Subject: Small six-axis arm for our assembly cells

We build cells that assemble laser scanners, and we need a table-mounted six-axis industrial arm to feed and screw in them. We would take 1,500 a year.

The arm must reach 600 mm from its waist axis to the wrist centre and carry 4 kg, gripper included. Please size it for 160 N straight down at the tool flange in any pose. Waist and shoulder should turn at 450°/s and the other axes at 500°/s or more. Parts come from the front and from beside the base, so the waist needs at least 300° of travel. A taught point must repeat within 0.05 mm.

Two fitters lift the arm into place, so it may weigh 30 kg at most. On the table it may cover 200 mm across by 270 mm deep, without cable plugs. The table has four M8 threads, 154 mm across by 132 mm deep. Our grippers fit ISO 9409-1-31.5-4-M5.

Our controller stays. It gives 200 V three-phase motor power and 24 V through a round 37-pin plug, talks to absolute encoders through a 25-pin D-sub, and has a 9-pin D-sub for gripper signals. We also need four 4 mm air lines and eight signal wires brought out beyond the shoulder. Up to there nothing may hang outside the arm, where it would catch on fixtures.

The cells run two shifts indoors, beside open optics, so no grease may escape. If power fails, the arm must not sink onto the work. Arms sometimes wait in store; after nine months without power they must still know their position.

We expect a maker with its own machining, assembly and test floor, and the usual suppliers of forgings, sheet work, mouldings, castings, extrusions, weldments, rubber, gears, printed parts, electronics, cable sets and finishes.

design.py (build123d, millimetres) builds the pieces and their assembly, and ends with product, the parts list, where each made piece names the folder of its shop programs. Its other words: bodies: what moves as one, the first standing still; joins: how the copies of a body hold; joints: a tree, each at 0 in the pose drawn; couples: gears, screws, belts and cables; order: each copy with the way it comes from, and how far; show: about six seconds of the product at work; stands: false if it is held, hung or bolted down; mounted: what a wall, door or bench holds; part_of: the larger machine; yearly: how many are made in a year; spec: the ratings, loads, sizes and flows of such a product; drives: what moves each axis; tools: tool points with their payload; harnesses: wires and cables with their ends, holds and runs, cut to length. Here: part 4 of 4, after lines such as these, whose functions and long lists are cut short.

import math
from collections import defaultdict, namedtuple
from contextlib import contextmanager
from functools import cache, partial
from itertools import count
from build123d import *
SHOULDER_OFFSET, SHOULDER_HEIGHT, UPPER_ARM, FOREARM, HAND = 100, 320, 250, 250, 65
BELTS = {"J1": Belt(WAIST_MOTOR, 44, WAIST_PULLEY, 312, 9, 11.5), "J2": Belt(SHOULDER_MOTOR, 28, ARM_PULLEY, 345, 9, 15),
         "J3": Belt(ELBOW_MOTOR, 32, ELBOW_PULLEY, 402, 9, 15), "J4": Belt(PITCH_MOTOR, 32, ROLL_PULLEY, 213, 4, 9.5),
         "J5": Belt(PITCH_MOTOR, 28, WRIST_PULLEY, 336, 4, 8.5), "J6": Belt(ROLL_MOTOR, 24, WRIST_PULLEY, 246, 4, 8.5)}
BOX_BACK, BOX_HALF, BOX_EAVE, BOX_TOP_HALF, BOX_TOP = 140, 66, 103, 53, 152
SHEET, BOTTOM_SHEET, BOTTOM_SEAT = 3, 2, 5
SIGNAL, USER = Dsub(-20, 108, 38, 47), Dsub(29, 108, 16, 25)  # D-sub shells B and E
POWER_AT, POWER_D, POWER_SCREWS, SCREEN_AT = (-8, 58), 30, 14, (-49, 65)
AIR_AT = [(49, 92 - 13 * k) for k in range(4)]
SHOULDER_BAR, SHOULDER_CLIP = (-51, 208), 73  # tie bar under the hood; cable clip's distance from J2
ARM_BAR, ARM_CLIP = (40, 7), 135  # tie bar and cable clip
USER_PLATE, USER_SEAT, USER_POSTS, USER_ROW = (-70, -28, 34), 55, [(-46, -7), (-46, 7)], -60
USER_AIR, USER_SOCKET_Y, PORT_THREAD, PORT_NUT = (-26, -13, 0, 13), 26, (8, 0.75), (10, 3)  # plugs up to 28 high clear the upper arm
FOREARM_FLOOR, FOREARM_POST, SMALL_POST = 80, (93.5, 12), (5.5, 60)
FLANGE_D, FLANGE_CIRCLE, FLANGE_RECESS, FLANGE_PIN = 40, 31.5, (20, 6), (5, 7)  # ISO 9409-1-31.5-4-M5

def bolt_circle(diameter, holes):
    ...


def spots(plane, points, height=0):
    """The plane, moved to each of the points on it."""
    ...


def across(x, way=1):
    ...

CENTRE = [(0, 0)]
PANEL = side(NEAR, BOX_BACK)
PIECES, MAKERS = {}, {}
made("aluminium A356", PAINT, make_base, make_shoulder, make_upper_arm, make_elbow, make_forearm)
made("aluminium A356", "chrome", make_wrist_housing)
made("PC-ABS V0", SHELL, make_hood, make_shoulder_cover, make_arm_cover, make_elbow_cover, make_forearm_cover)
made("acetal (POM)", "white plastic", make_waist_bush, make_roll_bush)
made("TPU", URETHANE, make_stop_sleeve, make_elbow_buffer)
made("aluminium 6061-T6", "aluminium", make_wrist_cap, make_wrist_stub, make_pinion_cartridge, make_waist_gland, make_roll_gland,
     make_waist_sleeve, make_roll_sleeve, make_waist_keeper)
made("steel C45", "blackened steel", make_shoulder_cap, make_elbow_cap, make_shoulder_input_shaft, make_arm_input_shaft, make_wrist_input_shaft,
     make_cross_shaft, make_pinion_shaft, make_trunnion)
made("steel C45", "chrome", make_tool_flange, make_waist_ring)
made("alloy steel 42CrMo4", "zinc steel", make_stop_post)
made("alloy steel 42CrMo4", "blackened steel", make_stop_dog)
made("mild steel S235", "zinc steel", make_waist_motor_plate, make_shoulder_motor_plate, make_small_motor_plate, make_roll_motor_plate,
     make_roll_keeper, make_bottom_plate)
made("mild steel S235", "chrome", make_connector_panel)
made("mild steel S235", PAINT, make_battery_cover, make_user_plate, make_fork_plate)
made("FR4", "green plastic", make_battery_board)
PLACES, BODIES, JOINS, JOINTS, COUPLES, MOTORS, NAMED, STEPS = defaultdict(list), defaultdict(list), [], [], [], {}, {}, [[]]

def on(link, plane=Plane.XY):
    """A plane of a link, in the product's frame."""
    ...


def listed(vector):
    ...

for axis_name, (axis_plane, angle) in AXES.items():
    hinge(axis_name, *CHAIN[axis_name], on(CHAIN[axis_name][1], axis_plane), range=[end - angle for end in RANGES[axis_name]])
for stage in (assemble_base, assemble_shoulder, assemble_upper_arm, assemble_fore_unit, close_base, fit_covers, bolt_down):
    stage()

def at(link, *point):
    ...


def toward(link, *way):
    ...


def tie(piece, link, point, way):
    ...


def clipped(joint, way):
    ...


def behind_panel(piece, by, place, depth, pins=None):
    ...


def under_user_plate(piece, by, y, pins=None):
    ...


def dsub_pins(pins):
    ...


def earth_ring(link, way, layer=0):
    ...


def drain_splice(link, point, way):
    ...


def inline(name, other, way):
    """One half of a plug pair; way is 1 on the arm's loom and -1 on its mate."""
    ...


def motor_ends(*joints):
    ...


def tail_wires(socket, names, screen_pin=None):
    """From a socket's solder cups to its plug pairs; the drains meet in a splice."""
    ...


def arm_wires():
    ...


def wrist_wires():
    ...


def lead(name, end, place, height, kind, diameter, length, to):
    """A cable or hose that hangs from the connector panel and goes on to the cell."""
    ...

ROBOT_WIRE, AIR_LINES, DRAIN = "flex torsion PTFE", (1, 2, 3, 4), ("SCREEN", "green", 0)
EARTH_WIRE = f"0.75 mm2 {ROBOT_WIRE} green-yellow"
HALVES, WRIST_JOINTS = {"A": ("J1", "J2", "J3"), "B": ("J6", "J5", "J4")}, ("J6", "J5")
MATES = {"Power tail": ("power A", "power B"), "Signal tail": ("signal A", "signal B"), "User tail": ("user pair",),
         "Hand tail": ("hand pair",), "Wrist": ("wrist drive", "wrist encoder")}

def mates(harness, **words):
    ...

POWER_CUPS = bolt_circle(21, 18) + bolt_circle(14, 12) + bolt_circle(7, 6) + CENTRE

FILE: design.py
TAILS = [
    {"name": "Power tail", "after": "Jack post-4",
     "ends": {"power": behind_panel("Power socket-1", "solder", POWER_AT, 7, POWER_CUPS), "supply earth": earth_ring("supply", (0.3, 0, 1)), **mates("Power tail")},
     "runs": [["power", 60, at("base", -24, -116, 46), "power A"], ["power", 75, at("base", -28, -114, 40), "power B"], ["power", 55, at("base", -22, -124, 62), "supply earth"]],
     "wires": tail_wires("power", MATES["Power tail"]) + [["PE", f"power.{len(POWER_CUPS)}", "supply earth.1", EARTH_WIRE]]},
    {"name": "Signal tail", "after": "Jack post-4",
     "ends": {"signal": behind_panel("Signal socket-1", "solder", SIGNAL[:2], 6, dsub_pins(25)), "drains": drain_splice("base", (-28, -114, 110), (-0.6, 0.6, 0.5)), **mates("Signal tail")},
     "runs": [["signal", 26, "drains", 38, "signal A"], ["drains", 46, "signal B"]],
     "wires": tail_wires("signal", MATES["Signal tail"], 25)},
    {"name": "User tail", "after": "Jack post-4",
     "ends": {"user": behind_panel("User socket-1", "solder", USER[:2], 6, dsub_pins(9)), "drains": drain_splice("base", (25, -123, 96), (0, 0, -1)), **mates("User tail")},
     "runs": [["user", 21, "drains", 19, "user pair"]],
     "wires": tail_wires("user", MATES["User tail"], 9)},
    {"name": "Hand tail", "after": "@user plate unit",
     "ends": {"hand": under_user_plate("Hand socket-1", "solder", USER_SOCKET_Y, bolt_circle(4, 7) + CENTRE + [(3, 0)]),
              "drains": drain_splice("elbow", (-61, 29, 29), (-0.1, 0.2, -1)), **mates("Hand tail")},
     "runs": [["hand", 19, "drains", 30, "hand pair"]],
     "wires": tail_wires("hand", MATES["Hand tail"], 9)},
]
ARM_LOOM = {
    "name": "Arm", "after": "@J3 input unit", **arm_wires(),
    "ends": {**{name: inline(name, other, 1) for other, names in MATES.items() for name in names}, **motor_ends("J1", "J2", "J3", "J4"),
             "battery": {"board": "Battery board-1", "ref": "J1"},
             "panel earth": earth_ring("panel", (0.7, 0, -0.7)), "base earth": earth_ring("base", (0, -1, 0)),
             "shoulder earth": earth_ring("shoulder", (-0.8, 0, -0.6)), "upper arm earth": earth_ring("upper arm", (-1, 0, 0)),
             "elbow earth": earth_ring("elbow", (0, 1, 0), 1),
             **{f"air in {k}": behind_panel(piece, "fitting", place, 11) for k, piece, place in zip(AIR_LINES, NAMED["base air"], AIR_AT)},
             **{f"air out {k}": under_user_plate(piece, "fitting", y) for k, piece, y in zip(AIR_LINES, NAMED["arm air"], USER_AIR)}},
    "holds": {"base": clipped("J1", 1),
              "over waist": tie("Shoulder-1", "shoulder", (SHOULDER_BAR[0] + 10.5, 12, SHOULDER_BAR[1] + 4.5), (-0.4, 0.15, 0.9)),
              "by J2 motor": {"at": at("shoulder", 6, 69, 253), "along": toward("shoulder", 0.9, 0.3, 0.3)},
              "before shoulder": clipped("J2", -1),
              "after shoulder": tie("Upper arm-1", "upper arm", (ARM_BAR[0] + 3, ARM_BAR[1] - 10.5, 0), (0.87, 0.27, -0.4)),
              "before elbow": clipped("J3", 1),
              "after elbow": tie(NAMED["elbow posts"][0], "elbow", (USER_POSTS[0][0], -16.8, 6), (-1, 0, 0.1))},
    "runs": [
        *[{"via": [f"power {half}", length, at("base", 40, -102, z), "base"], "cover": "ties"} for half, length, z in (("A", 120, 28), ("B", 120, 20))],
        *[{"via": [f"signal {half}", length, at("base", x, -110, 105), at("base", x + 6, -108, 62), at("base", 42, -80, 36), "base"], "cover": "ties"}
          for half, length, x in (("A", 180, 20), ("B", 184, 26))],
        {"via": ["user pair", 140, at("base", 34, -114, 42), at("base", 48, -70, 30), "base"], "cover": "ties"},
        ["panel earth", 185, at("base", -16, -128, 10), at("base", 20, -106, 9), at("base", 42, -80, 16), "base"],
        ["base earth", 70, at("base", 52, -48, 18), "base"],
        {"via": ["battery", 200, at("base", -34, -99, 68), at("base", -16, -107, 68), at("base", 22, -106, 44), at("base", 38, -90, 28), "base"], "cover": "ties"},
        ["J1 drive", 80, at("base", 38, -62, 45), "base"],
        ["J1 encoder", 125, at("base", 37, -72, 45), "base"],
        *[[f"air in {k}", length, at("base", 47, *bend), at("base", 48, *low), "base"]
          for k, length, bend, low in ((1, 161, (-106, 84), (-100, 34)), (2, 158, (-100, 76), (-60, 38)), (3, 153, (-100, 68), (-60, 38)), (4, 150, (-110, 30), (-76, 14)))],
        ["base", 365, at("base", 30, 14, 16), at("base", 6, 34, 14), at("base", -10, 16, 22), at("base", -2, 2, 46), at("base", 0, 0, 110), at("base", 0, 0, 165), at("shoulder", -16, 0, 195), "over waist"],
        {"via": ["over waist", 108, at("shoulder", -38, 30, 238), at("shoulder", -25, 48, 245), "by J2 motor"], "cover": "ties"},
        ["by J2 motor", 45, "before shoulder"],
        ["by J2 motor", 132, at("shoulder", 33, 55, 263), at("shoulder", 36, 20, 270), "J2 drive"],
        ["by J2 motor", 136, at("shoulder", 37, 55, 256), at("shoulder", 41, 20, 262), "J2 encoder"],
        ["by J2 motor", 58, "shoulder earth"],
        ["before shoulder", 300, at("shoulder", 83, 73, 306), at("upper arm", 0, 50, 0),  # a loop in the upper arm's hub winds and unwinds with J2
         at("upper arm", -22, 28, -12), at("upper arm", -32, 6, 12), at("upper arm", -4, -6, 30), "after shoulder"],
        {"via": ["after shoulder", 143, at("upper arm", 62, 22, -10), at("upper arm", 84, 58, -10), at("upper arm", 110, 71, -2), "before elbow"], "cover": "tape"},
        ["after shoulder", 125, at("upper arm", 66, 8, 12), at("upper arm", 86, 10, 26), "J3 drive"],
        ["after shoulder", 140, at("upper arm", 66, 10, 14), at("upper arm", 98, 10, 26), "J3 encoder"],
        ["after shoulder", 130, at("upper arm", 64, 26, 6), at("upper arm", 88, 60, 18), "upper arm earth"],
        ["before elbow", 238, at("upper arm", 200, 75, 2), at("upper arm", 240, 76, 6), at("elbow", 0, 50, 4), at("elbow", 0, 6, 12), at("elbow", -12, -15, 12), "after elbow"],
        *[["after elbow", length, f"air out {k}"] for k, length in zip(AIR_LINES, (54, 52, 58, 68))],
        ["after elbow", 42, "hand pair"],
        ["after elbow", 45, at("elbow", -62, -10, 12), "elbow earth"],
        ["after elbow", 105, at("elbow", -58, -21, -12), at("elbow", -35, -14, -26), "J4 drive"],
        ["after elbow", 120, at("elbow", -60, -22, -14), at("elbow", -32, -4, -25), "J4 encoder"],
        ["after elbow", 48, "wrist drive"],
        ["after elbow", 62, at("elbow", -62, -20, -12), "wrist encoder"],
    ]}
WRIST_LOOM = {  # the J5 and J6 motors are plugged before they slide in; the housings in the elbow go on after threading
    "name": "Wrist", "after": "Flange seal-1", **wrist_wires(),
    "ends": {**mates("Wrist", fitted_in_place=True), **motor_ends(*WRIST_JOINTS),
             "elbow earth": earth_ring("elbow", (0, 0.3, -1)), "forearm earth": earth_ring("forearm", (-0.5, 0, 0.85))},
    "holds": {"before roll": tie(NAMED["elbow posts"][1], "elbow", (USER_POSTS[1][0], 0.5, 0), (1, 0, 0)),
              "after roll": tie("Small tie post-1", "forearm", (FOREARM_POST[0] - 5.6, 26, FOREARM_POST[1] + 1.5), (0.3, 0.1, 1))},
    "runs": [
        ["wrist drive", 54, at("elbow", -62, 24, -6), "before roll"],
        ["wrist encoder", 66, at("elbow", -63, 26, -12), "before roll"],
        ["elbow earth", 48, at("elbow", -60, -16, -3), "before roll"],
        ["before roll", 180, at("elbow", 14, 0, 0), at("forearm", 82, 0, 0), at("forearm", 92, 12, -3), "after roll"],
        ["after roll", 55, at("forearm", 95, 36, 20), "forearm earth"],
        ["after roll", 88, at("forearm", 108, 36, 25), at("forearm", 124, 22, 25), at("forearm", 114, 4, 25), "J5 drive"],
        ["after roll", 96, at("forearm", 112, 36, 25), at("forearm", 130, 12, 25), "J5 encoder"],
        ["after roll", 110, at("forearm", 110, 20, 25), at("forearm", 150, -8, 25), "J6 drive"],
        ["after roll", 95, at("forearm", 110, 21, 25), at("forearm", 143, 2, 25), "J6 encoder"],
    ]}
SCREEN_LEAD = {  # from the signal plug's hood to a screw that holds nothing else
    "name": "Screen lead",
    "ends": {"hood": {"on": "Signal plug-1", "by": "lead", "at": at("base", SIGNAL.x - 8, -BOX_BACK - 18, SIGNAL.z - 7.5), "out": toward("base", -0.6, 0, -0.8)},
             "earth": {"on": NAMED["screen screw"], "by": "ring M4", "at": listed(spots(on("base", PANEL), [SCREEN_AT], SHEET)[0].origin), "out": [0, 0, 1], "row": [0, -1, 0]}},
    "runs": [["hood", 39, "earth"]], "wires": [["SCREEN", "hood.1", "earth.1", "0.75 mm2 flex white"]]}
HARNESSES = [ARM_LOOM, WRIST_LOOM, *TAILS, SCREEN_LEAD,
             # The power plug is a round screwed one, and the three cables go on pin for pin to the controller
             lead("Power lead", {"on": "Power socket-1", "drawn": "Power plug-1", "by": "heavy-duty 37"}, POWER_AT, 46, "black motor cable", 13, 113, (-8, -290, 18)),
             lead("Signal lead", {"on": "Signal socket-1", "drawn": "Signal plug-1", "by": "D-sub 25"}, SIGNAL[:2], 28, "black screened cable", 8, 150, (-38, -275, 22)),
             lead("User lead", {"on": "User socket-1", "drawn": "User plug-1", "by": "D-sub 9"}, USER[:2], 28, "black screened cable", 6, 147, (22, -275, 22)),
             *[lead(f"Air supply {k + 1}", {"on": NAMED["base air"][k], "by": "fitting"}, AIR_AT[k], 12, "PU hose 4x2.5", 4, 105 - 10 * k, (38 + 14 * k, -220, 22)) for k in (0, 1)]]


def copies(piece):
    shape = MAKERS[piece]()
    return [place * shape for place in PLACES[piece]]


if __name__ == "__main__":
    assembly = Compound(children=[
        *copies("Base"),  # Base
        *copies("Shoulder"),  # Shoulder
        *copies("Upper arm"),  # Upper arm
        *copies("Elbow"),  # Elbow
        *copies("Forearm"),  # Forearm
        *copies("Wrist housing"),  # Wrist housing
        *copies("Hood"),  # Hood
        *copies("Shoulder cover"),  # Shoulder cover
        *copies("Arm cover"),  # Arm cover
        *copies("Elbow cover"),  # Elbow cover
        *copies("Forearm cover"),  # Forearm cover
        *copies("Waist sleeve"),  # Waist sleeve
        *copies("Roll sleeve"),  # Roll sleeve
        *copies("Waist bush"),  # Waist bush
        *copies("Roll bush"),  # Roll bush
        *copies("Stop sleeve"),  # Stop sleeve
        *copies("Elbow buffer"),  # Elbow buffer
        *copies("Wrist cap"),  # Wrist cap
        *copies("Wrist stub"),  # Wrist stub
        *copies("Pinion cartridge"),  # Pinion cartridge
        *copies("Waist gland"),  # Waist gland
        *copies("Roll gland"),  # Roll gland
        *copies("Shoulder cap"),  # Shoulder cap
        *copies("Elbow cap"),  # Elbow cap
        *copies("Shoulder input shaft"),  # Shoulder input shaft
        *copies("Arm input shaft"),  # Arm input shaft
        *copies("Wrist input shaft"),  # Wrist input shaft
        *copies("Cross shaft"),  # Cross shaft
        *copies("Pinion shaft"),  # Pinion shaft
        *copies("Trunnion"),  # Trunnion
        *copies("Tool flange"),  # Tool flange
        *copies("Waist ring"),  # Waist ring
        *copies("Stop post"),  # Stop post
        *copies("Stop dog"),  # Stop dog
        *copies("Waist motor plate"),  # Waist motor plate
        *copies("Shoulder motor plate"),  # Shoulder motor plate
        *copies("Small motor plate"),  # Small motor plate
        *copies("Roll motor plate"),  # Roll motor plate
        *copies("Waist keeper"),  # Waist keeper
        *copies("Roll keeper"),  # Roll keeper
        *copies("Bottom plate"),  # Bottom plate
        *copies("Connector panel"),  # Connector panel
        *copies("Battery cover"),  # Battery cover
        *copies("User plate"),  # User plate
        *copies("Fork plate"),  # Fork plate
        *copies("Battery board"),  # Battery board
        *copies("Flexspline 25"),  # Flexspline 25
        *copies("Circular spline 25"),  # Circular spline 25
        *copies("Wave generator 25"),  # Wave generator 25
        *copies("Bearing 6807 outer ring"),  # Bearing 6807 outer ring
        *copies("Bearing 6807 inner ring"),  # Bearing 6807 inner ring
        *copies("Cap screw M4x30"),  # Cap screw M4x30
        *copies("Waist pulley"),  # Waist pulley
        *copies("Set screw M4x8"),  # Set screw M4x8
        *copies("Set screw M4x5"),  # Set screw M4x5
        *copies("Set screw M6x6"),  # Set screw M6x6
        *copies("Waist motor"),  # Waist motor
        *copies("Waist rotor"),  # Waist rotor
        *copies("Cap screw M5x12"),  # Cap screw M5x12
        *copies("Motor pulley 44x9"),  # Motor pulley 44x9
        *copies("Motor pulley 28x9"),  # Motor pulley 28x9
        *copies("Washer M4"),  # Washer M4
        *copies("Cap screw M4x12"),  # Cap screw M4x12
        *copies("J1 belt"),  # J1 belt
        *copies("Cable clip"),  # Cable clip
        *copies("Button screw M3x8"),  # Button screw M3x8
        *copies("Button screw M3x6"),  # Button screw M3x6
        *copies("O-ring 25"),  # O-ring 25
        *copies("Waist seal"),  # Waist seal
        *copies("Set screw M4x4"),  # Set screw M4x4
        *copies("Set screw M5x4"),  # Set screw M5x4
        *copies("Cap screw M4x16"),  # Cap screw M4x16
        *copies("Shoulder buffer"),  # Shoulder buffer
        *copies("Bearing 6809 outer ring"),  # Bearing 6809 outer ring
        *copies("Bearing 6809 inner ring"),  # Bearing 6809 inner ring
        *copies("Stop pin"),  # Stop pin
        *copies("Flexspline 25x50"),  # Flexspline 25x50
        *copies("Circular spline 25x50"),  # Circular spline 25x50
        *copies("Wave generator 25x50"),  # Wave generator 25x50
        *copies("Bearing 696 outer ring"),  # Bearing 696 outer ring
        *copies("Bearing 696 inner ring"),  # Bearing 696 inner ring
        *copies("Bearing 6001 outer ring"),  # Bearing 6001 outer ring
        *copies("Bearing 6001 inner ring"),  # Bearing 6001 inner ring
        *copies("Arm pulley"),  # Arm pulley
        *copies("Set screw M4x6"),  # Set screw M4x6
        *copies("Cap screw M3x14"),  # Cap screw M3x14
        *copies("Cap screw M2x5"),  # Cap screw M2x5
        *copies("Waist lower seal"),  # Waist lower seal
        *copies("Cap screw M4x20"),  # Cap screw M4x20
        *copies("Shoulder motor"),  # Shoulder motor
        *copies("Shoulder rotor"),  # Shoulder rotor
        *copies("Washer M3"),  # Washer M3
        *copies("Cap screw M3x10"),  # Cap screw M3x10
        *copies("J2 belt"),  # J2 belt
        *copies("Flexspline 17"),  # Flexspline 17
        *copies("Circular spline 17"),  # Circular spline 17
        *copies("Wave generator 17"),  # Wave generator 17
        *copies("Cap screw M3x20"),  # Cap screw M3x20
        *copies("Flexspline 14"),  # Flexspline 14
        *copies("Circular spline 14"),  # Circular spline 14
        *copies("Wave generator 14"),  # Wave generator 14
        *copies("Bearing 6804 outer ring"),  # Bearing 6804 outer ring
        *copies("Bearing 6804 inner ring"),  # Bearing 6804 inner ring
        *copies("Roll pulley"),  # Roll pulley
        *copies("Set screw M3x5"),  # Set screw M3x5
        *copies("Pitch motor"),  # Pitch motor
        *copies("Pitch rotor"),  # Pitch rotor
        *copies("Cap screw M4x10"),  # Cap screw M4x10
        *copies("Motor pulley 32x4"),  # Motor pulley 32x4
        *copies("J4 belt"),  # J4 belt
        *copies("Tie post"),  # Tie post
        *copies("Air fitting"),  # Air fitting
        *copies("Hand socket"),  # Hand socket
        *copies("Port nut"),  # Port nut
        *copies("Button screw M4x16"),  # Button screw M4x16
        *copies("O-ring 14"),  # O-ring 14
        *copies("Roll seal"),  # Roll seal
        *copies("Cap screw M3x12"),  # Cap screw M3x12
        *copies("Small tie post"),  # Small tie post
        *copies("Button screw M3x10"),  # Button screw M3x10
        *copies("Flexspline 11"),  # Flexspline 11
        *copies("Circular spline 11"),  # Circular spline 11
        *copies("Wave generator 11"),  # Wave generator 11
        *copies("Flexspline 11x100"),  # Flexspline 11x100
        *copies("Circular spline 11x100"),  # Circular spline 11x100
        *copies("Wave generator 11x100"),  # Wave generator 11x100
        *copies("Bearing 684 outer ring"),  # Bearing 684 outer ring
        *copies("Bearing 684 inner ring"),  # Bearing 684 inner ring
        *copies("Cap screw M2x12"),  # Cap screw M2x12
        *copies("Sealing washer"),  # Sealing washer
        *copies("Button screw M6x8"),  # Button screw M6x8
        *copies("O-ring 11"),  # O-ring 11
        *copies("Wrist pulley"),  # Wrist pulley
        *copies("Set screw M2.5x4"),  # Set screw M2.5x4
        *copies("Flange O-ring 25"),  # Flange O-ring 25
        *copies("Flange O-ring 17"),  # Flange O-ring 17
        *copies("Flange O-ring 14"),  # Flange O-ring 14
        *copies("Flange O-ring 11"),  # Flange O-ring 11
        *copies("Stub O-ring"),  # Stub O-ring
        *copies("Bearing MR126 outer ring"),  # Bearing MR126 outer ring
        *copies("Bearing MR126 inner ring"),  # Bearing MR126 inner ring
        *copies("Mitre gear"),  # Mitre gear
        *copies("Set screw M3x4"),  # Set screw M3x4
        *copies("Cap screw M2x8"),  # Cap screw M2x8
        *copies("Circlip"),  # Circlip
        *copies("Cap screw M2x16"),  # Cap screw M2x16
        *copies("Wide washer M3"),  # Wide washer M3
        *copies("Cap screw M2x10"),  # Cap screw M2x10
        *copies("Flange seal"),  # Flange seal
        *copies("Motor pulley 28x4"),  # Motor pulley 28x4
        *copies("J5 belt"),  # J5 belt
        *copies("Roll motor"),  # Roll motor
        *copies("Roll rotor"),  # Roll rotor
        *copies("Motor pulley 24x4"),  # Motor pulley 24x4
        *copies("J6 belt"),  # J6 belt
        *copies("O-ring 17"),  # O-ring 17
        *copies("Elbow pulley"),  # Elbow pulley
        *copies("Cap screw M3x16"),  # Cap screw M3x16
        *copies("Elbow motor"),  # Elbow motor
        *copies("Elbow rotor"),  # Elbow rotor
        *copies("Motor pulley 32x9"),  # Motor pulley 32x9
        *copies("J3 belt"),  # J3 belt
        *copies("Jack post"),  # Jack post
        *copies("Power socket"),  # Power socket
        *copies("Button screw M4x10"),  # Button screw M4x10
        *copies("Signal socket"),  # Signal socket
        *copies("User socket"),  # User socket
        *copies("Button screw M4x6"),  # Button screw M4x6
        *copies("Earth stud"),  # Earth stud
        *copies("Lock washer"),  # Lock washer
        *copies("Earth nut"),  # Earth nut
        *copies("Signal plug"),  # Signal plug
        *copies("User plug"),  # User plug
        *copies("Power plug"),  # Power plug
        *copies("Board spacer"),  # Board spacer
        *copies("Cell holder"),  # Cell holder
        *copies("Backup cell"),  # Backup cell
        *copies("Mounting bolt"),  # Mounting bolt
        *copies("Washer M8"),  # Washer M8
    ])

# Rated and peak N m, the less of the reducer's (rated at 2000 rpm, repeated peak) and the motor's at 70% efficiency; degrees a second, at 6000 rpm or less
DRIVES = {"J1": (51, 127, 450), "J2": (51, 127, 450), "J3": (23, 56, 514), "J4": (7, 23, 555), "J5": (5, 11, 500), "J6": (3.5, 8.3, 720)}
TOOL_POINT = listed(on("flange", across(HAND)).origin)

product = {
    "name": "Compact six-axis industrial arm",
    "yearly": 1500,
    "pieces": PIECES,
    "bodies": dict(BODIES),
    "joins": JOINS,
    "joints": JOINTS,
    "couples": COUPLES,
    "drives": [{"joint": joint, "by": list(MOTORS[joint][:2]), "rated": rated, "peak": peak, "speed": speed, "brake": BELTS[joint].motor.brake,
                **({"with": "J5"} if joint == "J6" else {})} for joint, (rated, peak, speed) in DRIVES.items()],
    "tools": [{"on": "Tool flange-1", "at": TOOL_POINT, "payload_kg": 4}],
    "harnesses": HARNESSES,
    "order": STEPS[0],
    "show": [{"move": {"J2": 22, "J3": -32, "J4": -90, "J5": -54}, "seconds": 1.2},
             {"move": {"J2": -20, "J3": -35, "J5": -9}, "seconds": 0.9},
             {"move": {"J1": 175, "J6": 180}, "seconds": 1.5},
             {"move": {"J2": 22, "J3": -32, "J5": -54}, "seconds": 0.9},
             {"move": {"J1": 0, "J2": 0, "J3": 0, "J4": 0, "J5": 0, "J6": 0}, "seconds": 1.8}],
    "stands": False,
    "part_of": "assembly cell",
    "mounted": ["Base-1", *NAMED["bolts"]],
    "spec": {"grams": 27000, "mates": [["Tool flange-1", f"PCD {FLANGE_CIRCLE}"]],
             "loads": [{"on": "Tool flange-1", "newtons": 160, "way": [0, 0, -1], "at": TOOL_POINT}]},  # the payload's weight, and 3 g on top
}
